Dear design office,

We buy prostheses for the regional health service, and our next tender covers a low-profile, energy-storing prosthetic foot for people with a long residual limb and little room beneath it. This request is for the left foot in size 26. We expect to order 3,000 a year.

Wearers weigh up to 130 kg. From the ground to the top of the connector the foot may stand 85 mm at most, and it may weigh 400 g without its cosmetic shell. It connects to our stock of modular receivers, so it needs the standard male pyramid: 12.7 mm across the neck, faces undercut by 15 degrees, above a dome of 25 mm radius.

It must fit our foot shell, whose cavity is 240 mm long and 74 mm wide at the ball. The shell has a separate big toe for sandals. The web beside that toe is 9 mm thick with a rounded end, lies 17 mm to the medial side of the centreline and reaches 32 mm back from the toe tip. Shoes have a 10 mm heel.

Strength is judged to ISO 10328, at heel and forefoot. For 100 kg we use 1,330 N for two million cycles, 2,240 N proof and 4,480 N ultimate; please scale these to 130 kg. Under the cyclic load the ball should yield by at least 15 mm and give the work back. The foot should follow cross slopes of 10 degrees. Our prosthetists must be able to choose between three grades of heel firmness, and change them by hand.

People will shower and swim with it, in fresh, salt and chlorinated water, so it must drain and must not corrode.

We know you as a composites and precision-parts shop. Tooling has to suit this volume, and final assembly will be done by hand.

Kind regards,
Prosthetics procurement

# The design

## What 130 kg does to a foot this low

The loads scale by 1.3: 1,729 N cyclic, 2,912 N proof and 5,824 N ultimate. I put the pyramid's axis 61 mm ahead of the heel tip. The ball then pushes 99 mm ahead of the axis and the heel 47 mm behind it, so the toe sets the pyramid's moment: 1,729 N × 0.099 m = 171 N m.

The hard part is getting 15 mm of travel at the ball under a connector that may stand only 85 mm high. That takes a long spring, and length has to come from the plan, not from height.

## Finding spring length behind the pyramid

| Choice | Alternative | Why it loses |
|---|---|---|
| Springs clamped 30.5 mm behind the pyramid, on a 20 degree slope | Clamp directly under the pyramid | The span from ball to rocker falls from 105 to 74 mm. Stiffness rises by (105/74)³ = 2.9, and 17 mm of travel becomes about 6 |
| Two forefoot leaves, 5.2 and 3.3 mm at the clamp | One leaf of 8.5 mm | 8.5³/(5.2³ + 3.3³) = 3.5 times as stiff, so about 5 mm of travel |
| The same two leaves | One leaf of equal stiffness, 5.6 mm | About 8% more stress, where there is none to spare |
| Toe joined by elastomer pads | Toe screwed together | Bending by 16 degrees shifts leaves about 6.5 mm apart by about 2 mm. Screws would block that |
| Full-length sole spring with a heel wedge | Heel leaf bolted into the clamp | Changing the firmness would mean opening the clamp |

The sole spring runs from toe to heel. The two forefoot leaves lie above it, joined to it at the toe by pads and clamped to the adapter at the rear. Nothing is driven or wired.

## Leaves that carry the toe load

The lower leaf leaves the clamp at the spacer's crown, 110 mm behind the ball: 1,729 N × 0.110 m = 190 N m. Shared by thickness cubed, the lower leaf takes 80%, or 152 N m. On 44 mm × 5.2²/6 = 198 mm³ that is about 770 MPa. The upper leaf sees about 480 MPa. A closer estimate, made for a span 5 mm longer and still to be tested, is 740 and 580, with up to 850 in the lower leaf as the toe rolls over. The laminate bears about 1,500 MPa in bending. Travel at the ball is estimated at about 17 mm.

The adapter's underside curves away at 100 mm radius from 26.5 mm ahead of the bolts. The upper leaf rolls a little way onto it, its free span shortens, and the foot stiffens slightly with load. The spacer has a similar crown for the lower leaf, so neither leaf levers on an edge.

All three springs are slit from the toe, so the two sides can follow a cross slope separately. Each slit ends in a 3.5 mm round relief.

## A heel that can be changed by hand

The sole is 4.2 mm thick at the ball, 3.3 in the arch, 4 under the wedge and 1.8 at the heel tip. At the wedge's rear edge the heel load gives 1,729 N × 27 mm = 46.7 N m on 48 mm × 4²/6, about 365 MPa. A sole of 2.87 mm would see 710 MPa there, and break under the ultimate load.

The wedge sits in a rubber cradle with a slightly undercut rim, and stands 0.7 mm too tall for its gap, so the lower leaf keeps it pressed. At toe-off the leaf lifts away and the rim alone holds it. Three hardnesses give the three grades; 80 Shore A is the medium one. Three grooves through the cradle's floor run out under its rim on both sides, since a closed floor would hold water in the wedge's nine cells.

## Clamp and pyramid

Two M8×20 bolts enter from below. At 25 N m each gives about 25/(0.2 × 0.008) = 15.6 kN. The toe load pries with 181 N m/26.5 mm = 6.8 kN, or 3.4 kN per bolt. With the rocker 5 mm nearer the bolts it would be 8.8 kN. The adapter's tail is only about 7 mm thick there, so 2.8 mm threaded collars reach into the upper leaf and give about 1.2 diameters of thread. Two 2.5 mm dowels behind the bolts align the leaves; friction carries the load.

If the receiver is slack, the neck carries everything: 171 N m on 12.7³/6 = 341 mm³, about 500 MPa. That is around the yield of strong aluminium. Steel would add some 107 g to an adapter of about 141 g and break the mass limit. Ti-6Al-4V yields at 830 MPa.

Grooves down the dome and a channel out between the bolts let water run off.

## Pieces, materials and what each process asks

| Pieces | Material | Process | What it asks of the shape |
|---|---|---|---|
| Three springs | carbon fibre epoxy laminate | laid up, cured in matched tools, routed; the forefoot leaves also drilled | smooth faces, gradual tapers |
| Adapter | Ti-6Al-4V | forged blank, milled | 2 mm neck fillet for a ball mill |
| Upper toe pads, heel wedge | TPU | injection moulded | drafted posts and cells; slides for the wedge's waist |
| Lower toe pads | two-part polyurethane rubber | cast in place | ports and vents in the sole |
| Cradle, rocker liner | rubber CR | pressed | undercut small enough to strip |
| Spacer | PPS-GF40 | injection moulded | edge relieved from the parting line |
| Tail cover | ASA | injection moulded | parts along its seat |
| Clamp plate | stainless steel 316 | laser cut, 1.5 mm | flat |
| Bolts, dowels | stainless steel 316 | bought | standard sizes |

At 3,000 a year the moulds and matched tools are reused enough to be worth making.

The lower pads are cast in place, so that they take up the errors in the gap between sole and leaf. Posts on the upper pads pass through the lower leaf into sockets in the sole and hold that gap while the resin cures.

## Closing the clamp before the toe

1. Bond the cradle to the sole, keep its drain grooves free of glue, and seat the wedge.
2. Bond the upper pads to the lower leaf.
3. Press the dowels and bond the liner into the adapter. Add upper leaf, spacer, lower leaf and clamp plate, and bond the pads to the upper leaf.
4. Tighten the bolts now, because the sole will block a straight driver.
5. Set this group on the sole in a form and cast the lower pads.
6. Glue on the tail cover.

In service only the wedge is changed. The bonded toe is not meant to be opened.

## Check against the brief

| Target | Verdict |
|---|---|
| Height 85 mm | Met: 75.7 mm |
| Mass 400 g | To be tested: 361 g so far, and up to 20 g more if laminate and glue come out heavy, which leaves 19 g for the stop, the plies round the sole's slit relief and the lower pads' added length, and the stop's long arm may need more |
| Shell and sandal web | Met: 235 × about 70 mm; notch 11.5 mm wide and 34 mm deep |
| Pyramid and dome | Met: 12.7 mm, 15 degrees, 25 mm radius |
| 10 mm shoe heel | Met: the heel stands 7.8 mm above the ball, and the remaining degree is set in the receiver |
| Ball yields 15 mm | To be tested; estimate about 17 mm; how much of the work it gives back has to be measured too |
| 10 degree cross slope | To be tested; pads give 3 degrees, and the slit leaves should bring it to about 15 |
| Three heel grades by hand | To be tested: the wedge has to clear a rim about 3 mm high while the leaf presses on it, so the hand force is unproven; the soft and firm hardnesses are still to be set, and the medium one has to be tried on the 4 mm sole, which makes the heel firmer |
| Two million cycles | To be tested |
| Proof load | Missed by calculation: about 1,300 MPa in the lower leaf by the hand sum, 850 × 2,912/1,729 = 1,430 as the toe rolls over, which is too close and needs the stop's relief, and 900 × 2,912/1,729 = 1,520 at the sole's slit relief, which is just past the laminate's limit; extra plies round the relief must bring its 900 MPa down to 400, a tenth below 1,500 × 1,729/5,824 = 445, to bear the ultimate load too, and may cost some cross slope |
| Ultimate load, toe | Missed by calculation: the lower leaf reaches 1,500 MPa near 1,729 × 1,500/770 = 3,370 N, against 5,824 N |
| Ultimate load, heel | Missed by calculation at the sole's slit relief: 900 × 5,824/1,729 = 3,030 MPa, until it has its extra plies. At the wedge's rear edge, with the load fixed 27 mm behind it, the 4 mm sole sees 365 × 5,824/1,729 = 1,230 MPa, where 2.87 mm would see 2,390 and break. Just inside the wedge it sees somewhat more, which has to be tested. The lower pads' bond misses too: heel strike pulls it with 3.3 MPa, a third of its strength, and the ultimate load with 3.3 × 5,824/1,729 = 11.1, against about 10, so the pads need more bonded length at the rear |
| Water | To be tested: dome and tail drain, and the cradle's grooves reach all nine of the wedge's cells, but how well these empty has to be tried; the bonds, and stainless steel against carbon, need a soak in salt and in chlorinated water |
| 3,000 a year | To be tested: 3,000/250 = 12 feet a working day, each of which holds a casting form while its toe cures |

The ultimate toe load is the price of the travel: thicker leaves would carry more and yield less. It has to be resolved before anyone walks on the foot. The adapter needs a stop well ahead of its rocker that catches the leaves past their cyclic travel: in front of the stop they still bear all 5,824 N, which even at full thickness they can do only up to 3,370 × 110/5,824 = 64 mm behind the ball. They taper, so its reach has to be worked out, and it costs mass.

Other weak spots are these. With rocker and crown 5 mm nearer the bolts, the ball would travel 20 mm, but the lower leaf would have no calculated fatigue margin between its plies at the clamp, and the bolts' first thread would be about at its fatigue limit. The longer lever eases both, and how much margin it gives each has still to be worked out. The sole may see 900 MPa at its slit relief. That estimate is for a sole 3.1 mm thick under the wedge; one of 4 mm is (4/3.1)³ = 2.1 times as stiff and can pass more of the heel load's moment forward, so the stress at the relief may be higher and has to be worked out anew. How many plies it needs there, and how far they run, has to be worked out too, since a stiffer arch draws more load. With a slack receiver, the proof load takes the pyramid's neck to about its yield, and the ultimate load, at 500 × 5,824/1,729 = 1,680 MPa, would break it, so the set screws must be tight. Even then the ultimate load gives 270 × 5,824/1,729 = 910 MPa, past the yield, and whether the neck bends without breaking has to be worked out and tested.

The model that follows has neither the stop nor the extra plies round the slit relief yet. Both hold up its release, since without them the foot could break under its wearer. The lower pads' longer bond isn't drawn either, and release waits for that too.

design.py (build123d, millimetres) builds the pieces and their assembly, and ends with product, the parts list, where each made piece names the folder of its shop programs. Its other words: bodies: what moves as one, the first standing still; joins: how the copies of a body hold; joints: a tree, each at 0 in the pose drawn; loops: pins that close a linkage; order: each copy with the way it comes from, and how far; show: about six seconds of the product at work; stands: false if it is held, hung or bolted down; flexes: a piece that bends as the hinge; bends: pressed aside as the other moves; part_of: the larger machine; in_place: wound, tied or threaded where it sits; carries: the load of its use; yearly: how many are made in a year; spec: the ratings, loads, sizes and flows of such a product; tools: tool points with their payload.

FILE: design.py
"""Low-profile carbon prosthetic foot, left, size 26: three leaf springs under a pyramid adapter."""

import math

from build123d import *


# The foot's frame: x from the big toe's tip to the heel, +y medial, z up from the ball of the sole.
LENGTH = 235
ANKLE_X = 174  # the pyramid's axis
BOND, GLUE_LINE = 0.15, 0.1  # glue round plugs and pegs, and on faces

# The clamp's frame: origin on the upper spring between the bolts, x up the slope, z along the bolts.
SLOPE = 20
CLAMP_X, CLAMP_Z = 204.5, 52.2
CLAMP = Location((CLAMP_X, 0, CLAMP_Z), (0, -SLOPE, 0))
FLOOR = Plane(CLAMP.inverse())  # the foot's frame, seen from the clamp
ANKLE = Plane(CLAMP.inverse() * Pos(ANKLE_X, 0, 0))  # upright on the pyramid's axis, seen from the clamp

# Clamp stack, from the adapter down
UPPER_T, SPACER_T, LOWER_T, PLATE_T = 3.3, 2.5, 5.2, 1.5
LOWER_TOP_Z = -UPPER_T - SPACER_T
LOWER_UNDER_Z = LOWER_TOP_Z - LOWER_T
BOLT_D, BOLT_PITCH, BOLT_L, BOLT_AF, BOLT_HEAD = 8, 1.25, 20, 13, 5.3  # ISO 4017 M8x20
BOLT_TIP_Z = BOLT_L + LOWER_UNDER_Z - PLATE_T
BOLT_SPAN = 17
BOLT_HOLE = 8.4  # ISO 273 fine, in the plate too, which then bears each head on a wide ring
COLLAR_D, COLLAR_H, COLLAR_HOLE = 12, 2.8, 12.3  # the adapter's threaded collars give 1.2 d of thread
BOLTS = [(0, -BOLT_SPAN / 2), (0, BOLT_SPAN / 2)]
BOLT_TURNS = (18, 40)
DIMPLE_D, DIMPLE_DEPTH, DIMPLE_CIRCLE_R = 1.2, 0.3, 2  # three in each head
DOWELS = [(9.5, -8), (9.5, 8)]  # they clock both leaves to the pyramid, and stand behind the bolts, where the leaves carry no load
DOWEL_D, DOWEL_L, DOWEL_IN, DOWEL_END = 2.5, 14, 5, 0.25  # ISO 2338 2.5 m6 x 14, its length in the adapter, and its chamfer
DOWEL_SEAT, DOWEL_HOLE, DOWEL_SPACER_HOLE = DOWEL_D, 2.55, 2.8  # H7 in the adapter and a slip fit in the leaves, both reamed; free in the spacer
DOWEL_SEAT_DEPTH, DOWEL_LEAD_IN = 6.5, 0.3  # the holes run right through adapter and leaves, and cover and clamp plate shut them

# The tail that adapter, cover, spacer and forefoot springs share: (x, half width) in the clamp's frame
TAIL_WIDEST, TAIL_BEND, TAIL_CORNER, TAIL_END = (-17, 22.1), (-2, 20.7), (14.2, 10.6), 15.5
TAIL_STEP = 0.8  # the lower spring ends so much further back
TAIL_CORNER_R = 2
NOTCH_ROOT, NOTCH_R, NOTCH_FLARE = 10.5, 2.1, 14  # the drain between the bolts

# Slit through all three springs. Its steps lie one over the other, so that the blade of the pads' form passes the sole into the lower spring
SLIT_W, SLIT_MOUTH, SLIT_RELIEF = 2, 3.8, 3.5
SLIT_STEP, SLIT_STEP_L = 63, 4

# Base spring: side profile (x, z) and outline (x, y)
BALL, HEEL = (75, 0), (221, 7.8)  # where it meets the ground
BASE_UNDER = [(-1, 8.4), (19, 4.5), (41, 1.7), BALL, (94, 0.8), (117, 3.5), (140, 7.8), (155, 9.4), (172, 10.2), (193, 8.5), (208, 7.9), HEEL, (236, 9.3)]  # 4 mm under the top from the wedge's front to its rear edge, for the ultimate heel load
BASE_TOP = [(-1, 12), (19, 8.4), (41, 5.7), (75, 4.2), (94, 5), (117, 7.4), (140, 11.1), (155, 13.4), (172, 14.2), (193, 12.6), (208, 10.8), (221, 9.9), (236, 11.1)]
BASE_LATERAL = [(1, -8), (6, -13.5), (14, -19), (26, -25), (42, -30), (73, -33.5), (104, -29.5), (135, -25), (168, -22.8), (205, -24.3), (220, -22.3), (231, -15.5)]
BASE_MEDIAL = [(0, 33), (20, 35.6), (45, 36.6), (80, 33.4), (104, 29), (135, 24.2), (168, 22.8), (205, 24.3), (220, 22.3), (231, 15.5)]
TOE_R, HEEL_EDGE_R = 3, 0.7
SANDAL_Y, SANDAL_W, SANDAL_DEPTH, SANDAL_R = 17.3, 11.5, 34, 4
BASE_SLIT_END = 136
# The lower toe pads are injected through the ports into a form. Ports and vents are countersunk, and the resin sets in them as rivet heads
PORT_X, PORT_Y, PORT_L, PORT_W, PORT_THROAT = 81, 11.5, 11.5, 5.5, 3.5
VENTS, VENT_D, VENT_MOUTH = [(42, 7), (81.5, 19.7)], 2, 3.2
COUNTERSINK = 60
HEAD_SUNK = 0.3  # the heads end so far inside the sole
STUD_D, STUD_SUNK = 5, 0.2  # two studs, cured onto the arch's unbroken skin, locate the cradle, and end under its floor's top

# Forefoot springs: free span (x, z) in the foot's frame, flank (x, half width) in the clamp's
UPPER_TOP = [(43, 16.3), (60, 15.3), (79, 17), (109, 22.5), (139, 30)]
UPPER_UNDER = [(43, 13.9), (60, 12.9), (79, 14.4), (109, 19.6), (139, 26.8)]
LOWER_TOP = [(35, 11.7), (60, 10.1), (79, 11.5), (109, 16.3), (139, 23.8)]
LOWER_UNDER = [(35, 8.7), (60, 6.9), (79, 8), (109, 12.7), (139, 19.5), (160, 25.5)]
UPPER_FLAT, LOWER_FLAT = -36, -22  # from here back the springs lie straight in the clamp
LEAF_FLANK = [(-178, 19.8), (-155, 22.8), (-130, 25.2), (-117, 25), (-107, 22.9), (-97, 21.2), (-80, 20.4), (-55, 20.4)]
UPPER_TIP, UPPER_TIP_R = 44.5, 33
LOWER_TIP, LOWER_TIP_R = 36, 44
LEAF_CORNER_R = 4
LEAF_SLIT_END = -76

# Toe pads: outlines (x, y) in the foot's frame
PAD_INNER, PAD_REAR, PAD_R = 2.3, 86.6, 2
UPPER_PAD_LEAN = 14  # of its rear face
UPPER_PAD_INSET, UPPER_PAD_FLANK = 0.6, [(62, 22.9), (75, 24.1), (PAD_REAR, 24.6)]
# A lower pad is flush with the slit. Its front, flank and rear are one hollow, which spreads to a thin foot on the sole
LOWER_PAD_FOOT = [(35, 0), (35.7, 8), (38, 16), (40.5, 20.5), (45, 23.1), (52, 24.4), (62, 25.5), (72, 26.2), (80, 26.3), (85.2, 24.6), (87.2, 19.5), (87.2, 14), (87.2, 7), (87.2, 0)]
HOLLOW_R, FOOT_T = 2.3, 0.6  # the foot would feather out
# Each upper pad has two posts. They pass through the lower spring into sockets of the sole, line up all three, and keep the gap for the resin
POSTS, POST_D, POST_DRAFT, POST_HOLE, SOCKET_DEPTH = [(54, 13), (70, 13)], 3.9, 0.6, 4, 1.2

# Spacer and clamp plate, in the clamp's frame
SPACER_NOSE, SPACER_NOSE_IN, SPACER_TAPER, SPACER_TIP = -28, 0.7, 1.5, 0.9  # each flank draws in towards the nose, as the springs do
SPACER_CROWN_X, SPACER_CROWN_R = -23, 100  # from here to the taper both faces curve away, so that the lower spring rolls on them and levers on no edge
SPACER_RIDGE = 0.1  # its edge rises to the parting line
PLATE_FRONT, PLATE_FLANK, PLATE_END, PLATE_R = -8.5, [(-8.5, 19.8), (4, 17.6), (13, 11.6)], 15, 5

# Adapter. Male pyramid and dome of the modular prosthetic system, heights in the foot's frame
TOP_Z, SHOULDER_Z = 75.7, 64.8
NECK_W, NECK_D, NECK_R = 12.7, 17, 2  # across the faces, across the bevelled corners, and the fillet
UNDERCUT = 15
CORNER_UNDERCUT = math.degrees(math.atan(math.tan(math.radians(UNDERCUT)) / math.sqrt(2)))  # the bevels leave the faces' edges parallel
PYRAMID_D, PYRAMID_EDGE_R = 20, 2
CENTRE_HOLE_D, CENTRE_HOLE_DEPTH = 5, 5  # it ends well above the neck
DOME_R, DOME_CENTRE_Z, LEDGE_Z, LEDGE_R = 25, 43, 59.2, 19.7
BAND_R, BAND_TOP_Z, BAND_UNDER_Z, BAND_CHAMFER = 22.5, 56, 52, 5
GROOVE_D, GROOVE_FROM, GROOVE_TO = 3, (11.2, SHOULDER_Z), (BAND_R, 54.8)  # the floor of a run-off groove (radius, z)
NOSE_START = (-31.6, 20.9)
ROCKER_R, ROCKER_START = 100, -26.5  # far enough ahead of the bolts to spare them
SEAT_X, SEAT_SLOPE = 6, 8  # the cover's seat leaves the band's top so far behind the axis
# The upper spring rolls on the rocker's whole width, as far as the pocket, which the liner fills up to its roof
POCKET_X, POCKET_D, POCKET_REAR, POCKET_DEPTH, POCKET_CORNER_R, POCKET_R = -26.5, 36, -29.5, 16, 4.5, 2
LINER_SQUEEZE = 0.5  # the upper spring presses on it
LINER_CELLS, LINER_CELL_D, LINER_SKIN = [(-35.5, y) for y in (-8.5, 0, 8.5)], 6.5, 3  # room to bulge
PEGS, PEG_D, PEG_L, PEG_HOLE_DEPTH = [(34, -14), (34, 14)], 3, 2, 2.5  # they locate the cover
LEAD_IN = 0.4

# Tail cover, on the pyramid's axis
COVER_TOP = [(23, 59.7), (26.5, 63.3), (27.3, 63.3), (28.5, 62.8), (40, 64.1)]  # (radius, z): lip, scoop, crest and the dish behind it
CROWN_X, CROWN_Z, CROWN_R = 35, 63.9, 100
HORN_X, HORN_SLOPE, COVER_EDGE = 11.5, 35, 1.5
CHANNEL_R, CHANNEL_FLOOR = 3.5, 1.3
TIP_ROOM_D, TIP_ROOM = 9, 1  # room round and over the bolts' tips

# Heel wedge and cradle. A section: front (x, z), rear (x, z), half width at the front and at the rear
END_BULGE, CORNER_R = 4.5, 4
SIDE_BULGE = 0.5
WEDGE_FLOOR_Z = 15.3
WEDGE_FOOT = [((153.3, WEDGE_FLOOR_Z), (194, WEDGE_FLOOR_Z), 17.4, 17.2), ((153.9, 17.4), (193.4, 18.4), 16.9, 16.6)]  # it flares under the cradle's rim
WEDGE_WAIST = [((154.5, 18.6), (192.4, 23), 16.7, 16.2), ((154.8, 19.4), (192.5, 27.5), 16.7, 16.2), ((154.9, 19.9), (193.5, 29.7), 16.7, 16.8), ((155, 20.3), (195.4, 30.7), 16.8, 17.6)]
WEDGE_LIP = [((155, 20.8), (196.3, 32.2), 16.8, 18), ((155.6, 25.5), (196.9, 40), 17, 18.2)]
WEDGE_EDGE_R = 1.5
SEAM_X, SEAM_W, SEAM_H = 183, 0.4, 0.15  # the seam on each flank, where the mould's slides meet
WEDGE_SQUEEZE = 0.7  # the lower spring presses on it
CELL_D, CELL_PITCH, CELL_SKIN, CELL_DRAFT = 7.5, (11.4, 10.2), 3.5, 1  # nine cells from below set its softness
CRADLE_SKIRT = [((142.5, 10.8), (205.4, 10.8), 23.2, 23.2), ((148.6, 14.6), (199.8, 14.6), 21.1, 21.1), ((152.4, 19), (195.4, 19), 18.7, 18.7)]
CRADLE_LANDS = ((147.4, 0), (203, 0), 21, 21.4)  # the skirt's blunt edge; in front it would feather out
CRADLE_RIM = [(140, 16.2), (178, 18.6), (208, 17.3)]
CRADLE_EDGE_R, CRADLE_PLAY = 1, 0.05
DRAIN_W, DRAIN_RISE = 2.5, 0.2  # a groove under each row of cells, through the floor and out under the rim, and how far it rises over the floor there

FAR = 60  # how far tool bodies reach past the piece


def both_sides(places):
    return [(x, side * y) for x, y in places for side in (1, -1)]


def on_clamp(x, z):
    """A point of the clamp's frame as (x, z) in the foot's."""
    point = (CLAMP * Pos(x, 0, z)).position
    return point.X, point.Z


def face_line(span, flat=None, z=None):
    """One face of a spring from the side: a smooth free span and, on a forefoot spring, a straight run through the clamp."""
    with BuildLine() as line:
        if flat is None:
            Spline(span)
        else:
            root, end = on_clamp(flat, z), on_clamp(TAIL_END + 5, z)
            straight = Line(root, end)
            Spline(*span, root, tangents=(Spline(span, mode=Mode.PRIVATE) % 0, straight % 0))
    return line.wire()


BASE_FACES = face_line(BASE_UNDER), face_line(BASE_TOP)
LOWER_FACES = face_line(LOWER_UNDER, LOWER_FLAT, LOWER_UNDER_Z), face_line(LOWER_TOP, UPPER_FLAT, LOWER_TOP_Z)
UPPER_FACES = face_line(UPPER_UNDER, UPPER_FLAT, -UPPER_T), face_line(UPPER_TOP, UPPER_FLAT, 0)


def ends(line):
    return line.vertices().sort_by(Axis.X)[0].center(), line.vertices().sort_by(Axis.X)[-1].center()


def between(under, top):
    """The side view of what lies between two faces."""
    with BuildSketch(Plane.XZ) as side:
        with BuildLine():
            add([under, top])
            for a, b in zip(ends(under), ends(top)):
                Line(a, b)
        make_face()
    return side.sketch


def beyond(line, z):
    """The side view of what lies between a face and the level z."""
    first, last = ends(line)
    return between(line, Wire([Edge.make_line((first.X, z), (last.X, z))]))


def height(line, x):
    """The z of a face at x."""
    return next(p.Y for edge in line.edges() for p in edge.find_intersection_points(Axis((x, 0, 0), (0, 1, 0))))


def tail_outline(front, longer=0, inset=0):
    """The clamp's outline, closed in front by the adapter's "nose", the springs' "leaf" or the "spacer"."""
    widest, bend, *leaf = [(x, y - inset) for x, y in (TAIL_WIDEST, TAIL_BEND, *LEAF_FLANK[::-1])]
    corner, end = Vector(TAIL_CORNER) + (longer - inset, -inset), (TAIL_END + longer - inset, 0)
    with BuildSketch() as plan:
        with BuildLine():
            side = TangentArc(widest, bend, tangent=(1, 0))
            TangentArc(bend, corner, tangent=side % 1)
            if front == "leaf":
                flank = Spline(widest, *leaf, tangents=((-1, 0), Vector(leaf[-1]) - leaf[-2]))
            elif front == "nose":
                flank = TangentArc(widest, NOSE_START, tangent=(-1, 0))
            else:
                flank = Line(widest, (SPACER_NOSE, widest[1] - SPACER_NOSE_IN))
            mirror(about=Plane.XZ)
            ThreePointArc(corner, end, (corner.X, -corner.Y))
            tip = flank @ 1
            if front == "nose":
                TangentArc(tip, (tip.X, -tip.Y), tangent=flank % 1)
            else:
                Line(tip, (tip.X, -tip.Y))
        make_face()
        fillet(plan.vertices().filter_by_position(Axis.X, corner.X - 0.1, corner.X + 0.1), TAIL_CORNER_R - inset)
    return plan.sketch


def notch_outline():
    """The drain notch in the tail."""
    root = Vector(NOTCH_ROOT, 0) + Vector(0, NOTCH_R).rotate(Axis.Z, NOTCH_FLARE)
    with BuildSketch() as plan:
        with BuildLine():
            mouth = PolarLine(root, TAIL_END, NOTCH_FLARE) @ 1
            mirror(about=Plane.XZ)
            ThreePointArc(root, (NOTCH_ROOT - NOTCH_R, 0), (root.X, -root.Y))
            Line(mouth, (mouth.X, -mouth.Y))
        make_face()
    return plan.sketch


def slit_outline(start, step, end):
    """A slit: wide at the toe, narrow behind the step, with a round relief at its end."""
    wide, narrow = SLIT_MOUTH / 2, SLIT_W / 2
    half = [(start, wide), (step, wide), (step + SLIT_STEP_L, narrow), (end, narrow)]
    with BuildSketch() as plan:
        Polygon(*[(x, -y) for x, y in half], *half[::-1], align=None)
        with Locations((end, 0)):
            Circle(SLIT_RELIEF / 2)
    return plan.sketch


def toe_outline(tip, radius):
    """All that lies behind a forefoot spring's round front edge."""
    with BuildSketch() as plan:
        with Locations((tip + LENGTH / 2, 0)):
            SlotOverall(LENGTH, 2 * radius)
    return plan.sketch


def sunk_section(x, throat, mouth):
    """Half a section through a countersunk opening in the sole at x, from under the sole to just over it."""
    under, top = (height(face, x) for face in BASE_FACES)
    flare = math.tan(math.radians(COUNTERSINK / 2))
    with BuildSketch(Plane.XZ) as side:
        Polygon((0, under - 1), (mouth / 2 + flare, under - 1), (throat / 2, under + (mouth - throat) / 2 / flare), (throat / 2, top + 0.5), (0, top + 0.5), align=None)
    return side.sketch


def port_room(side):
    half, straight = sunk_section(PORT_X, PORT_THROAT, PORT_W), (PORT_L - PORT_W) / 2
    with BuildPart() as port:
        extrude(Pos(PORT_X, side * PORT_Y) * (half + half.mirror(Plane.YZ)), straight, both=True)
        for y in (side * PORT_Y - straight, side * PORT_Y + straight):
            revolve(Pos(PORT_X, y) * half, Axis((PORT_X, y, 0), (0, 0, 1)))
    return port.part


def vent_room(x, y):
    with BuildPart() as vent:
        revolve(Pos(x, y) * sunk_section(x, VENT_D, VENT_MOUTH), Axis((x, y, 0), (0, 0, 1)))
    return vent.part


def socket_z(x):
    return height(BASE_FACES[1], x) - SOCKET_DEPTH


def post(x, y):
    """A post of an upper pad, from its socket's floor into the pad."""
    length = height(LOWER_FACES[1], x) + 1 - socket_z(x)
    with BuildPart() as pin:
        with Locations((x, y, socket_z(x))):
            Cone(POST_D / 2 - length * math.tan(math.radians(POST_DRAFT)), POST_D / 2, length, align=(Align.CENTER, Align.CENTER, Align.MIN))
        chamfer(pin.edges().sort_by(Axis.Z)[0], LEAD_IN)
    return pin.part


def stud_places():
    """Under the wedge's front and rear middle cells."""
    return [(x, y) for x, y, _ in cell_places() if y == 0][::2]


def stud(x, y):
    with BuildPart() as button:
        with Locations((x, y, WEDGE_FLOOR_Z - STUD_SUNK)):
            Cylinder(STUD_D / 2, WEDGE_FLOOR_Z - height(BASE_FACES[1], x) + 1, align=(Align.CENTER, Align.CENTER, Align.MAX))
        chamfer(button.edges().sort_by(Axis.Z)[-1], LEAD_IN)
    return button.part


def base_outline():
    """The sole: three toe prongs, ball, waist and heel."""
    with BuildSketch() as plan:
        with BuildLine():
            Spline(BASE_LATERAL)
            ThreePointArc(BASE_LATERAL[-1], (LENGTH, 0), BASE_MEDIAL[-1])
            Spline(BASE_MEDIAL)
            Polyline(BASE_MEDIAL[0], (0, 0), BASE_LATERAL[0])
        make_face()
        with Locations((0, SANDAL_Y)):
            RectangleRounded(2 * SANDAL_DEPTH, SANDAL_W, SANDAL_R, mode=Mode.SUBTRACT)
        add(slit_outline(-1, SLIT_STEP, BASE_SLIT_END), mode=Mode.SUBTRACT)
        fillet(plan.vertices().filter_by_position(Axis.X, -1, TOE_R), TOE_R)
    return plan.sketch


def make_base_spring():
    with BuildPart() as spring:
        extrude(base_outline(), FAR, both=True)
        extrude(between(*BASE_FACES), FAR, both=True, mode=Mode.INTERSECT)
        fillet(spring.edges().filter_by_position(Axis.X, BASE_MEDIAL[-1][0] + 1, LENGTH), HEEL_EDGE_R)
        add([stud(x, y) for x, y in stud_places()])
        add([port_room(side) for side in (1, -1)], mode=Mode.SUBTRACT)
        add([vent_room(x, y) for x, y in both_sides(VENTS)], mode=Mode.SUBTRACT)
        with Locations([(x, y, socket_z(x)) for x, y in both_sides(POSTS)]):
            Cylinder(POST_HOLE / 2, 2 * SOCKET_DEPTH, align=(Align.CENTER, Align.CENTER, Align.MIN), mode=Mode.SUBTRACT)
    return spring.part


def leaf_body(faces, tip, tip_r, longer=0):
    """A forefoot leaf in the clamp's frame, without its slit and holes."""
    with BuildPart() as spring:
        extrude(tail_outline("leaf", longer), FAR, both=True)
        extrude(FLOOR * toe_outline(tip, tip_r), 2 * FAR, dir=FLOOR.z_dir, mode=Mode.INTERSECT)
        extrude(FLOOR * between(*faces), FAR, both=True, mode=Mode.INTERSECT)
        upright = spring.edges().filter_by(lambda edge: abs((edge % 0.5).Z) > 0.8 and edge.center().X < leaf_step(faces))
        fillet(upright.sort_by(lambda edge: abs(edge.center().Y))[-2:], LEAF_CORNER_R)
    return spring.part


def leaf_step(faces):
    """Where a leaf's slit narrows, in the clamp's frame."""
    return FLOOR.from_local_coords((SLIT_STEP, 0, height(faces[0], SLIT_STEP))).X


def leaf_slit(faces):
    return slit_outline(LEAF_FLANK[0][0] - 1, leaf_step(faces), LEAF_SLIT_END)


def make_upper_spring():
    with BuildPart() as spring:
        add(leaf_body(UPPER_FACES, UPPER_TIP, UPPER_TIP_R))
        extrude(leaf_slit(UPPER_FACES) + notch_outline(), FAR, both=True, mode=Mode.SUBTRACT)
        with Locations(BOLTS):
            Hole(COLLAR_HOLE / 2)
        with Locations(DOWELS):
            CounterSinkHole(DOWEL_HOLE / 2, DOWEL_HOLE / 2 + DOWEL_LEAD_IN, counter_sink_angle=90)
    return spring.part


def make_lower_spring():
    with BuildPart() as spring:
        add(leaf_body(LOWER_FACES, LOWER_TIP, LOWER_TIP_R, TAIL_STEP))
        extrude(leaf_slit(LOWER_FACES), FAR, both=True, mode=Mode.SUBTRACT)
        with Locations(BOLTS):
            Hole(BOLT_HOLE / 2)
        with Locations([(x, y, LOWER_TOP_Z) for x, y in DOWELS]):
            CounterSinkHole(DOWEL_HOLE / 2, DOWEL_HOLE / 2 + DOWEL_LEAD_IN, counter_sink_angle=90)
        with Locations(FLOOR), Locations(both_sides(POSTS)):
            Hole(POST_HOLE / 2)
    return spring.part


def pad_outline(tip, tip_r, inset, flank):
    """A medial toe pad from above; its front follows the leaf that lies on it."""
    centre, radius = tip + tip_r, tip_r - inset
    front = [(centre - math.sqrt(radius**2 - y**2), y) for y in (PAD_INNER, flank[0][1] - 1)]
    with BuildSketch() as plan:
        with BuildLine():
            RadiusArc(*front, radius)
            Spline(front[1], *flank)
            Polyline(flank[-1], (PAD_REAR, PAD_INNER), front[0])
        make_face()
        fillet(plan.vertices().filter_by_position(Axis.Y, SLIT_MOUTH, FAR), PAD_R)
    return plan.sketch


def make_medial_upper_pad():
    with BuildPart() as pad:
        extrude(pad_outline(UPPER_TIP, UPPER_TIP_R, UPPER_PAD_INSET, UPPER_PAD_FLANK), FAR, dir=(0, 0, 1))
        extrude(between(Pos(0, GLUE_LINE) * LOWER_FACES[1], Pos(0, -GLUE_LINE) * UPPER_FACES[0]), FAR, both=True, mode=Mode.INTERSECT)
        split(bisect_by=Plane(Location((PAD_REAR - GLUE_LINE, 0, height(LOWER_FACES[1], PAD_REAR)), (0, 90 - UPPER_PAD_LEAN, 0))), keep=Keep.BOTTOM)
        add([post(x, y) for x, y in POSTS])
    return pad.part


def make_lateral_upper_pad():
    with BuildPart() as pad:
        mirror(make_medial_upper_pad(), about=Plane.XZ)
    return pad.part


def toe_gap_middle(x):
    return (height(BASE_FACES[1], x) + height(LOWER_FACES[0], x)) / 2


def make_medial_lower_pad():
    """The resin as it has set in its form, between the sole and the lower spring."""
    with BuildPart() as pad:
        with BuildSketch():
            with BuildLine():
                foot = Spline(LOWER_PAD_FOOT)
                Line(foot @ 0, foot @ 1)
            make_face()
            add(slit_outline(-1, SLIT_STEP, BASE_SLIT_END), mode=Mode.SUBTRACT)
        extrude(amount=FAR, dir=(0, 0, 1))
        extrude(between(BASE_FACES[1], LOWER_FACES[0]), FAR, both=True, mode=Mode.INTERSECT)
        with BuildLine() as path:
            Spline([(x, y, height(BASE_FACES[1], x) + FOOT_T + HOLLOW_R) for x, y in LOWER_PAD_FOOT])
        with BuildSketch(Plane(path.line @ 0, x_dir=(-1, 0, 0), z_dir=path.line % 0)):
            Circle(HOLLOW_R)
        sweep(mode=Mode.SUBTRACT)
        add([port_room(1), *(vent_room(x, y) for x, y in VENTS)])
        extrude(beyond(Pos(0, HEAD_SUNK) * BASE_FACES[0], -FAR), FAR, both=True, mode=Mode.SUBTRACT)
        add([post(x, y) for x, y in POSTS], mode=Mode.SUBTRACT)
    return pad.part


def make_lateral_lower_pad():
    with BuildPart() as pad:
        mirror(make_medial_lower_pad(), about=Plane.XZ)
    return pad.part


def make_spacer():
    crown_angle = math.degrees(math.asin((SPACER_CROWN_X - SPACER_NOSE - SPACER_TAPER) / SPACER_CROWN_R))
    with BuildPart() as spacer:
        loft([Pos(0, 0, side * SPACER_T / 2) * tail_outline("spacer", TAIL_STEP / 2, abs(side) * SPACER_RIDGE) for side in (-1, 0, 1)], ruled=True)
        with BuildSketch(Plane.XZ):
            with BuildLine():
                crown = CenterArc((SPACER_CROWN_X, SPACER_T / 2 - SPACER_CROWN_R), SPACER_CROWN_R, 90, crown_angle)
                Polyline(crown @ 1, (SPACER_NOSE, SPACER_TIP / 2), (SPACER_NOSE, SPACER_T), (SPACER_CROWN_X, SPACER_T), crown @ 0)
            make_face()
            mirror(about=Plane.XZ)
        extrude(amount=FAR, both=True, mode=Mode.SUBTRACT)
        with Locations(BOLTS):
            Hole(BOLT_HOLE / 2)
        with Locations(DOWELS):
            Hole(DOWEL_SPACER_HOLE / 2)
    return spacer.part


def make_clamp_plate():
    front, _, corner = PLATE_FLANK
    with BuildPart() as plate:
        with BuildSketch() as plan:
            with BuildLine():
                ThreePointArc(PLATE_FLANK)
                mirror(about=Plane.XZ)
                ThreePointArc(corner, (PLATE_END, 0), (corner[0], -corner[1]))
                Line(front, (front[0], -front[1]))
            make_face()
            fillet(plan.vertices().group_by(Axis.X)[0], PLATE_R)
            with Locations(BOLTS):
                Circle(BOLT_HOLE / 2, mode=Mode.SUBTRACT)
        extrude(amount=PLATE_T, dir=(0, 0, 1))
    return plate.part


def make_bolt():
    corner_r, root_r = BOLT_AF / math.sqrt(3), BOLT_D / 2 - 0.6
    with BuildPart() as bolt:
        with BuildSketch():
            RegularPolygon(BOLT_AF / 2, 6, major_radius=False)
        extrude(amount=BOLT_HEAD)
        with BuildSketch(Plane.XZ):
            Polygon((0, 0), (corner_r + 1, 0), (corner_r + 1, BOLT_HEAD - 1.2), (BOLT_AF / 2 - 0.1, BOLT_HEAD), (0, BOLT_HEAD), align=None)
        revolve(axis=Axis.Z, mode=Mode.INTERSECT)
        Cylinder(BOLT_D / 2, BOLT_L, align=(Align.CENTER, Align.CENTER, Align.MAX))
        chamfer(bolt.edges().sort_by(Axis.Z)[0], BOLT_D / 2 - root_r)
        with Locations((0, 0, BOLT_HEAD)), PolarLocations(DIMPLE_CIRCLE_R, 3):
            Cone(DIMPLE_D / 4, DIMPLE_D / 2, DIMPLE_DEPTH, align=(Align.CENTER, Align.CENTER, Align.MAX), mode=Mode.SUBTRACT)
    return bolt.part


def make_dowel():
    with BuildPart() as dowel:
        Cylinder(DOWEL_D / 2, DOWEL_L, align=(Align.CENTER, Align.CENTER, Align.MIN))
        chamfer(dowel.edges().filter_by(GeomType.CIRCLE), DOWEL_END)
    return dowel.part


SEAT = Plane(Location((SEAT_X, 0, BAND_TOP_Z), (0, -SEAT_SLOPE, 0)))  # the cover's seat, seen from the pyramid's axis


def seat_z(x):
    return BAND_TOP_Z + (x - SEAT_X) * math.tan(math.radians(SEAT_SLOPE))


def dome_radius(z):
    return math.sqrt(DOME_R**2 - (z - DOME_CENTRE_Z) ** 2)


def neck_outline(neck, undercut):
    """Half the pyramid from the side: an undercut face that runs through the round neck into the shoulder."""
    with BuildSketch(Plane.XZ) as side:
        with BuildLine():
            root = CenterArc((neck / 2 + NECK_R, SHOULDER_Z + NECK_R), NECK_R, 270, -90 - undercut)
            face = PolarLine(root @ 1, TOP_Z + 1 - (root @ 1).Y, 90 - undercut, length_mode=LengthMode.VERTICAL)
            Polyline(face @ 1, (0, TOP_Z + 1), (0, SHOULDER_Z), root @ 0)
        make_face()
    return side.sketch


def pyramid():
    """Four faces and four corner bevels on a round stub."""
    face, bevel = neck_outline(NECK_W, UNDERCUT), neck_outline(NECK_D, CORNER_UNDERCUT)
    with BuildPart() as stub:
        with Locations((0, 0, TOP_Z)):
            Cylinder(PYRAMID_D / 2, TOP_Z - SHOULDER_Z, align=(Align.CENTER, Align.CENTER, Align.MAX))
        fillet(stub.edges().sort_by(Axis.Z)[-1], PYRAMID_EDGE_R)
        with Locations((0, 0, SHOULDER_Z)):
            Cylinder(PYRAMID_D, NECK_R, align=(Align.CENTER, Align.CENTER, Align.MIN))
        for turn, half in ((0, face), (90, face), (45, bevel), (135, bevel)):
            extrude(Rot(0, 0, turn) * (half + half.mirror(Plane.YZ)), FAR, both=True, mode=Mode.INTERSECT)
    return stub.part


def dome_outline():
    """Half a section through shoulder, dome, ledge and band."""
    shoulder, foot = (dome_radius(SHOULDER_Z), SHOULDER_Z), (dome_radius(LEDGE_Z), LEDGE_Z)
    under = BAND_UNDER_Z - BAND_CHAMFER
    with BuildSketch(Plane.XZ) as side:
        with BuildLine():
            RadiusArc(shoulder, foot, DOME_R)
            Polyline(foot, (LEDGE_R, LEDGE_Z), (BAND_R, BAND_TOP_Z), (BAND_R, BAND_UNDER_Z), (BAND_R - BAND_CHAMFER, under), (0, under), (0, SHOULDER_Z), shoulder)
        make_face()
    return side.sketch


def groove_line(side):
    """Two points on the axis of a run-off groove, on the pyramid's axis."""
    a, b = (Vector(0, side * r, z) for r, z in (GROOVE_FROM, GROOVE_TO))
    along = (b - a).normalized()
    lift = Vector(0, -side * along.Z, side * along.Y) * GROOVE_D / 2
    return a + lift - along, b + lift + along * GROOVE_D


def pocket_outline(inset=0):
    """The pocket in the adapter's nose: round in front and straight behind."""
    with BuildSketch() as plan:
        with Locations((POCKET_X, 0)):
            Circle(POCKET_D / 2 - inset)
        split(bisect_by=Plane.YZ.offset(POCKET_REAR - inset), keep=Keep.BOTTOM)
        fillet(plan.vertices().group_by(Axis.X)[-1], POCKET_CORNER_R - inset)
    return plan.sketch


def pocket_room(inset, under_z):
    with BuildPart() as room:
        extrude(Pos(0, 0, under_z) * pocket_outline(inset), POCKET_DEPTH - under_z, dir=(0, 0, 1))
        fillet(room.edges().group_by(Axis.Z)[-1], POCKET_R)
    return room.part


def make_adapter():
    """In the clamp's frame."""
    with BuildPart() as adapter:
        with BuildSketch():
            add(tail_outline("nose"))
            add(notch_outline(), mode=Mode.SUBTRACT)
        extrude(amount=FAR / 2, dir=(0, 0, 1))
        split(bisect_by=Plane(ANKLE.location * SEAT.location), keep=Keep.BOTTOM)
        revolve(ANKLE * dome_outline(), Axis(ANKLE.origin, ANKLE.z_dir))
        add(ANKLE * pyramid())
        with BuildSketch(Plane.XZ):
            with BuildLine():
                rocker = CenterArc((ROCKER_START, ROCKER_R), ROCKER_R, 270, -SLOPE)
                Polyline(rocker @ 1, ((rocker @ 1).X, -1), (FAR, -1), (FAR, 0), rocker @ 0)
            make_face()
        extrude(amount=FAR, both=True, mode=Mode.SUBTRACT)
        add(pocket_room(0, 0), mode=Mode.SUBTRACT)
        with Locations(BOLTS):
            Cylinder(COLLAR_D / 2, COLLAR_H, align=(Align.CENTER, Align.CENTER, Align.MAX))
        chamfer(adapter.edges().group_by(Axis.Z)[0], LEAD_IN)
        with Locations(Plane.XY.rotated((180, 0, 0)).offset(COLLAR_H)), Locations(BOLTS):
            CounterSinkHole(BOLT_D / 2, BOLT_D / 2 + LEAD_IN, depth=FAR / 4, counter_sink_angle=90)
        with Locations(Plane.XY.rotated((180, 0, 0))), Locations(DOWELS):
            CounterSinkHole(DOWEL_SEAT / 2, DOWEL_SEAT / 2 + DOWEL_LEAD_IN, depth=DOWEL_SEAT_DEPTH, counter_sink_angle=90)
        with Locations(ANKLE), Locations((0, 0, TOP_Z)):
            CounterSinkHole(CENTRE_HOLE_D / 2, CENTRE_HOLE_D / 2 + LEAD_IN, depth=CENTRE_HOLE_DEPTH, counter_sink_angle=90)
        with Locations(ANKLE), Locations([(x, y, seat_z(x)) for x, y in PEGS]):
            Cylinder(PEG_D / 2, 2 * PEG_HOLE_DEPTH, mode=Mode.SUBTRACT)
        for side in (1, -1):
            start, end = map(ANKLE.from_local_coords, groove_line(side))
            with Locations(Plane((start + end) / 2, z_dir=end - start)):
                Cylinder(GROOVE_D / 2, (end - start).length, mode=Mode.SUBTRACT)
    return adapter.part


def make_rocker_liner():
    """In the clamp's frame."""
    with BuildPart() as liner:
        add(pocket_room(BOND, -LINER_SQUEEZE))
        with Locations([(x, y, POCKET_DEPTH) for x, y in LINER_CELLS]):
            Hole(LINER_CELL_D / 2, POCKET_DEPTH - LINER_SKIN)
    return liner.part


def make_tail_cover():
    """On the pyramid's axis."""
    clamp = Plane(ANKLE.location.inverse())
    with BuildPart() as cover:
        extrude(clamp * tail_outline("nose"), FAR / 2, dir=clamp.z_dir)
        with Locations((CROWN_X, 0, CROWN_Z - CROWN_R)):
            Sphere(CROWN_R, rotation=(0, 90, 0), mode=Mode.INTERSECT)
        fillet(cover.faces().filter_by(GeomType.SPHERE)[0].edges(), COVER_EDGE)
        split(bisect_by=SEAT, keep=Keep.TOP)
        split(bisect_by=Plane(Location((HORN_X, 0, seat_z(HORN_X) + 1), (0, -HORN_SLOPE, 0))), keep=Keep.BOTTOM)
        split(bisect_by=Plane.YZ.offset(HORN_X), keep=Keep.TOP)
        with BuildSketch(Plane.XZ):
            Polygon((0, BAND_UNDER_Z), (COVER_TOP[0][0], BAND_UNDER_Z), *COVER_TOP, (COVER_TOP[-1][0], TOP_Z), (0, TOP_Z), align=None)
        revolve(axis=Axis.Z, mode=Mode.SUBTRACT)
        with Locations(SEAT), Locations((0, 0, CHANNEL_FLOOR + CHANNEL_R)):
            Cylinder(CHANNEL_R, 2 * FAR, rotation=(0, 90, 0), mode=Mode.SUBTRACT)
        extrude(clamp * notch_outline(), FAR / 2, dir=clamp.z_dir, mode=Mode.SUBTRACT)
        with BuildSketch(clamp.offset(BOLT_TIP_Z + TIP_ROOM)):
            with Locations([(x + TIP_ROOM, y) for x, y in BOLTS]):
                Circle(TIP_ROOM_D / 2)
        extrude(amount=BOLT_D, dir=(0, 0, -1), mode=Mode.SUBTRACT)
        with Locations([(x, y, seat_z(x) - PEG_L) for x, y in PEGS]):
            Cylinder(PEG_D / 2 - BOND, PEG_L + 1, align=(Align.CENTER, Align.CENTER, Align.MIN))
        chamfer([e for e in cover.edges().filter_by(GeomType.CIRCLE) if abs(e.radius - PEG_D / 2 + BOND) < 0.01], LEAD_IN)
    return cover.part


def heel_section(front, rear, front_w, rear_w, grow=0):
    """A section of the wedge or the cradle: bulging sides and ends, and round corners."""
    start, along = Vector(front[0], 0, front[1]), Vector(rear[0] - front[0], 0, rear[1] - front[1])
    a, b = (END_BULGE - grow, front_w + grow), (along.length - END_BULGE + grow, rear_w + grow)
    with BuildSketch(Plane(start, x_dir=along, z_dir=along.cross(Vector(0, 1, 0)))) as section:
        with BuildLine():
            SagittaArc(a, b, SIDE_BULGE)
            mirror(about=Plane.XZ)
            ThreePointArc(a, (-grow, 0), (a[0], -a[1]))
            ThreePointArc(b, (along.length + grow, 0), (b[0], -b[1]))
        make_face()
        fillet(section.vertices(), CORNER_R + grow)
    return section.sketch


def cell_places():
    """The wedge's cells: x, y and depth."""
    middle = (WEDGE_FOOT[0][0][0] + WEDGE_FOOT[0][1][0]) / 2
    places = [(middle + i * CELL_PITCH[0], j * CELL_PITCH[1]) for i in (-1, 0, 1) for j in (-1, 0, 1)]
    return [(x, y, height(LOWER_FACES[0], x) - CELL_SKIN - WEDGE_FLOOR_Z) for x, y in places]


def wedge_body(grow=0):
    """Waist and lip, from the cradle's rim up into the lower spring."""
    with BuildPart() as body:
        loft([heel_section(*row, grow=grow) for row in (WEDGE_FOOT[1], *WEDGE_WAIST, WEDGE_LIP[0])])
        loft([heel_section(*row, grow=grow) for row in WEDGE_LIP])
        extrude(Pos(0, 0, WEDGE_SQUEEZE) * beyond(LOWER_FACES[0], FAR), FAR, both=True, mode=Mode.SUBTRACT)
        fillet(body.faces().filter_by(GeomType.EXTRUSION)[0].edges(), WEDGE_EDGE_R + grow)
    return body.part


def make_heel_wedge():
    with BuildPart() as seam:
        add(wedge_body(SEAM_H))
        with Locations((SEAM_X, 0, CRADLE_RIM[1][1])):
            Box(SEAM_W, FAR, height(LOWER_FACES[0], SEAM_X) - WEDGE_EDGE_R - CRADLE_RIM[1][1], align=(Align.CENTER, Align.CENTER, Align.MIN), mode=Mode.INTERSECT)
    with BuildPart() as wedge:
        loft([heel_section(*row) for row in WEDGE_FOOT])
        add([wedge_body(), seam.part])
        for x, y, depth in cell_places():
            with Locations((x, y, WEDGE_FLOOR_Z)):
                Cone(CELL_D / 2, CELL_D / 2 - depth * math.tan(math.radians(CELL_DRAFT)), depth, align=(Align.CENTER, Align.CENTER, Align.MIN), mode=Mode.SUBTRACT)
    return wedge.part


def make_cradle():
    with BuildPart() as cradle:
        loft([heel_section(*row) for row in CRADLE_SKIRT])
        extrude(heel_section(*CRADLE_LANDS), FAR, dir=(0, 0, 1), mode=Mode.INTERSECT)
        with BuildLine(mode=Mode.PRIVATE) as rim:
            ThreePointArc(CRADLE_RIM)
        extrude(between(Pos(0, GLUE_LINE) * BASE_FACES[1], rim.wire()), FAR, both=True, mode=Mode.INTERSECT)
        fillet(cradle.faces().sort_by(Axis.Z)[-1].edges(), CRADLE_EDGE_R)
        pocket = [heel_section(*row, grow=CRADLE_PLAY) for row in WEDGE_FOOT]
        loft(pocket, mode=Mode.SUBTRACT)
        extrude(pocket[1], FAR, dir=(0, 0, 1), mode=Mode.SUBTRACT)
        with Locations(stud_places()):
            Hole(STUD_D / 2 + GLUE_LINE)
        with Locations([(x, 0, WEDGE_FLOOR_Z + DRAIN_RISE) for x, y, _ in cell_places() if y == 0]):
            Box(DRAIN_W, FAR, FAR, align=(Align.CENTER, Align.CENTER, Align.MAX), mode=Mode.SUBTRACT)
    return cradle.part

if __name__ == "__main__":
    bolt, dowel = make_bolt(), make_dowel()
    under_plate = LOWER_UNDER_Z - PLATE_T
    assembly = Compound(children=[
        CLAMP * make_adapter(),  # Adapter-1
        Location((ANKLE_X, 0, 0)) * make_tail_cover(),  # Tail cover-1
        CLAMP * make_rocker_liner(),  # Rocker liner-1
        *[CLAMP * Location((x, y, DOWEL_IN - DOWEL_L)) * dowel for x, y in DOWELS],  # Dowel
        CLAMP * make_upper_spring(),  # Upper spring-1
        CLAMP * Location((0, 0, LOWER_TOP_Z + SPACER_T / 2)) * make_spacer(),  # Spacer-1
        CLAMP * make_lower_spring(),  # Lower spring-1
        CLAMP * Location((0, 0, under_plate)) * make_clamp_plate(),  # Clamp plate-1
        *[CLAMP * Location((x, y, under_plate), (180, 0, turn)) * bolt for (x, y), turn in zip(BOLTS, BOLT_TURNS)],  # Bolt
        Location() * make_medial_upper_pad(),  # Medial upper pad-1
        Location() * make_lateral_upper_pad(),  # Lateral upper pad-1
        Location() * make_medial_lower_pad(),  # Medial lower pad-1
        Location() * make_lateral_lower_pad(),  # Lateral lower pad-1
        Location() * make_base_spring(),  # Base spring-1
        Location() * make_cradle(),  # Cradle-1
        Location() * make_heel_wedge(),  # Heel wedge-1
    ])

# The springs are laid up from prepreg: lengthwise plies between woven skins, tapered by plies that end in the core
# They are cured in matched tools and routed. In bending 104 GPa and 1500 MPa; the rated load gives about 580 MPa in the upper leaf, 740 in the lower and 365 in the heel
LAMINATE = "carbon fibre epoxy laminate"
# Forged and annealed, yield 830 MPa. The rated load gives 270 MPa in the pyramid's neck, and 510 if the receiver is slack
TITANIUM = "titanium grade 5 Ti-6Al-4V"
# The lower toe pads are cast between the springs at assembly, and bond as they cure. Heel strike pulls their rear edges with 3.3 MPa, a third of the bond's strength
RESIN = "two-part polyurethane rubber"  # 85 Shore A
MACHINE_GRADES = {LAMINATE: "bakelite", TITANIUM: "titanium grade 2", RESIN: "TPU"}
ELASTOMER = "rubber CR"

# Nothing is driven and nothing is wired: the wearer's weight bends the springs, and they give the work back.
ACROSS, ALONG = [0, -1, 0], [1, 0, 0]
TILT_X, TILT_RANGE = (LOWER_TIP + PAD_REAR) / 2, [-3, 3]  # the lower pads' share; the slit leaves bend unequally and add up to about 15 degrees
FOREFOOT_X, FOREFOOT_RANGE, WALKING_BEND = 124, [0, 16], 8  # 17 mm at the toe pads under the rated load and 9 in walking
HEEL_X, HEEL_RANGE = 100, [0, 3.3]  # 4 mm in the wedge, which lifts the heel's tip by 8
TILT_AT = [TILT_X, 0, toe_gap_middle(TILT_X)]
FOREFOOT_AT = [FOREFOOT_X, 0, (height(LOWER_FACES[1], FOREFOOT_X) + height(UPPER_FACES[0], FOREFOOT_X)) / 2]
HEEL_AT = [HEEL_X, 0, sum(height(face, HEEL_X) for face in BASE_FACES) / 2]
WEARER_KG = 130
STEP_NEWTONS = 13.3 * WEARER_KG  # at heel and ball, scaled from the 1330 N cyclic load of ISO 10328 for 100 kg
SIDES = "Medial", "Lateral"
BELOW = list(-Plane(CLAMP).z_dir)  # the way the clamp stack comes from

product = {
    "name": "Low-profile carbon prosthetic foot",
    "yearly": 3000,
    "pieces": {
        "Adapter": {"folder": "adapter", "material": TITANIUM, "finish": "titanium",
                    "threads": [{"male": False, "d": BOLT_D, "pitch": BOLT_PITCH, "from": [x, y, -COLLAR_H], "to": [x, y, BOLT_TIP_Z]} for x, y in BOLTS]},
        "Tail cover": {"folder": "tail_cover", "material": "ASA", "finish": "#6b6a70 plastic"},
        "Rocker liner": {"folder": "rocker_liner", "material": ELASTOMER, "finish": "black rubber"},
        "Upper spring": {"folder": "upper_spring", "material": LAMINATE, "finish": "#4d484c plastic"},
        "Spacer": {"folder": "spacer", "material": "PPS-GF40", "finish": "#5c5e60 plastic"},
        "Lower spring": {"folder": "lower_spring", "material": LAMINATE, "finish": "#4d484c plastic"},
        "Clamp plate": {"folder": "clamp_plate", "material": "stainless steel 316", "finish": "blackened steel"},
        "Bolt": {"bought": "ISO4017 M8x20", "material": "stainless steel 316", "finish": "stainless steel"},
        "Dowel": {"bought": f"ISO2338 {DOWEL_D}x{DOWEL_L}", "material": "stainless steel 316", "finish": "stainless steel"},
        "Medial upper pad": {"folder": "medial_upper_pad", "material": "TPU", "finish": "black rubber"},  # both upper pads are 70 Shore A, so that the leaves can shift on each other as they bend
        "Lateral upper pad": {"folder": "lateral_upper_pad", "material": "TPU", "finish": "black rubber"},
        "Medial lower pad": {"folder": "medial_lower_pad", "material": RESIN, "finish": "black rubber"},
        "Lateral lower pad": {"folder": "lateral_lower_pad", "material": RESIN, "finish": "black rubber"},
        "Base spring": {"folder": "base_spring", "material": LAMINATE, "finish": "#4f4c49 plastic"},
        "Cradle": {"folder": "cradle", "material": ELASTOMER, "finish": "#3e4040 rubber"},
        "Heel wedge": {"folder": "heel_wedge", "material": "TPU", "finish": "#8c8f90 plastic"},  # 80 Shore A, the medium one of three
    },
    # Each spring is listed with one of the bodies that it links
    "bodies": {
        "sole": ["Base spring-1"],
        "toe": ["Lower spring-1", *[f"{side} {layer} pad-1" for side in SIDES for layer in ("upper", "lower")]],
        "ankle": ["Adapter-1", "Tail cover-1", "Rocker liner-1", "Spacer-1", "Clamp plate-1", "Bolt-1", "Bolt-2", "Dowel-1", "Dowel-2"],
        "upper leaf": ["Upper spring-1"],
        "heel": ["Cradle-1", "Heel wedge-1"],
    },
    # Every bonding face is grit-blasted, degreased and primed; pads, liner and cradle are bonded with two-part polyurethane
    "joins": [
        ["Rocker liner-1", "Adapter-1", "glue"],
        ["Tail cover-1", "Adapter-1", "glue"],
        ["Cradle-1", "Base spring-1", "glue"],
        ["Heel wedge-1", "Cradle-1", "snap"],  # its flared foot springs in under the rim, and it is changed by hand
        *[[f"Bolt-{n}", "Adapter-1", "glue"] for n in (1, 2)],  # class A4-80, with threadlocker, at 25 N m
        *[[f"{side} upper pad-1", spring, "glue"] for side in SIDES for spring in ("Upper spring-1", "Lower spring-1")],
        *[[f"{side} lower pad-1", spring, "glue"] for side in SIDES for spring in ("Lower spring-1", "Base spring-1")],
        *[[f"Dowel-{n}", "Adapter-1", "press"] for n in (1, 2)],  # with retaining compound, until their ends lie just under the cover's seat
    ],
    # Both lower pads flex in side tilt, which names one of them. Forefoot and upper leaf are one axis, listed once for each leaf
    "joints": [
        {"name": "side tilt", "type": "hinge", "on": "sole", "moves": "toe", "at": TILT_AT, "axis": ALONG, "range": TILT_RANGE, "flexes": "Medial lower pad-1"},
        {"name": "forefoot", "type": "hinge", "on": "toe", "moves": "ankle", "at": FOREFOOT_AT, "axis": ACROSS, "range": FOREFOOT_RANGE, "flexes": "Lower spring-1"},
        {"name": "upper leaf", "type": "hinge", "on": "toe", "moves": "upper leaf", "at": FOREFOOT_AT, "axis": ACROSS, "range": FOREFOOT_RANGE, "flexes": "Upper spring-1"},
        {"name": "heel", "type": "hinge", "on": "sole", "moves": "heel", "at": HEEL_AT, "axis": ACROSS, "range": HEEL_RANGE, "flexes": "Base spring-1"},
    ],
    "loops": [{"between": ["ankle", "upper leaf"], "at": list((CLAMP * Pos(*BOLTS[1], -UPPER_T / 2)).position), "axis": BELOW}],
    "bends": [["Heel wedge-1", "Lower spring-1"]],
    "order": [
        {"put": ["Base spring-1"]},
        {"put": ["Cradle-1"], "from": [0, 0, 1], "travel": 20},
        {"put": ["Heel wedge-1"], "from": [0, 0, 1], "travel": 20},
        {"group": "lower leaf", "steps": [
            {"put": ["Lower spring-1"]},
            {"put": ["Medial upper pad-1", "Lateral upper pad-1"], "from": [0, 0, 1], "travel": 30},
        ]},
        {"group": "forefoot", "steps": [
            {"put": ["Adapter-1"]},
            {"put": ["Rocker liner-1", "Dowel-1", "Dowel-2"], "from": BELOW, "travel": 30},
            {"put": ["Upper spring-1"], "from": BELOW, "travel": 30},
            {"put": ["Spacer-1"], "from": BELOW, "travel": 30},
            {"put": ["@lower leaf"], "from": BELOW, "travel": 30},
            {"put": ["Clamp plate-1"], "from": BELOW, "travel": 30},
            {"put": ["Bolt-1", "Bolt-2"], "from": BELOW, "travel": 30},
        ]},
        {"put": ["@forefoot"], "from": [0, 0, 1], "travel": 50},
        {"put": ["Medial lower pad-1", "Lateral lower pad-1"], "in_place": "poured"},  # in their form, whose blade shuts the slit and whose two jaws shut the gap all round
        {"put": ["Tail cover-1"], "from": [0, 0, 1], "travel": 30},
    ],
    "show": [step for tilt in (0, TILT_RANGE[1]) for step in (
        {"move": {"heel": HEEL_RANGE[1]}, "seconds": 0.7},
        {"move": {"heel": 0, "side tilt": tilt}, "seconds": 0.7},
        {"move": {"forefoot": WALKING_BEND, "side tilt": 0}, "seconds": 1.1},
        {"move": {"forefoot": 0}, "seconds": 0.6},
    )],
    # The pyramid is the tool point, and the wearer is its payload
    "tools": [{"on": "Adapter-1", "at": [ANKLE_X, 0, TOP_Z], "payload_kg": WEARER_KG}],
    "carries": [{"on": ["Adapter-1"], "newtons": STEP_NEWTONS}],
    "stands": False,
    "part_of": "leg prosthesis",
    "spec": {"size": [LENGTH, 70, 76], "grams": 361,
             "loads": [{"on": "Base spring-1", "newtons": STEP_NEWTONS, "way": [0, 0, 1], "at": [x, 0, z]} for x, z in (BALL, HEEL)]},
}
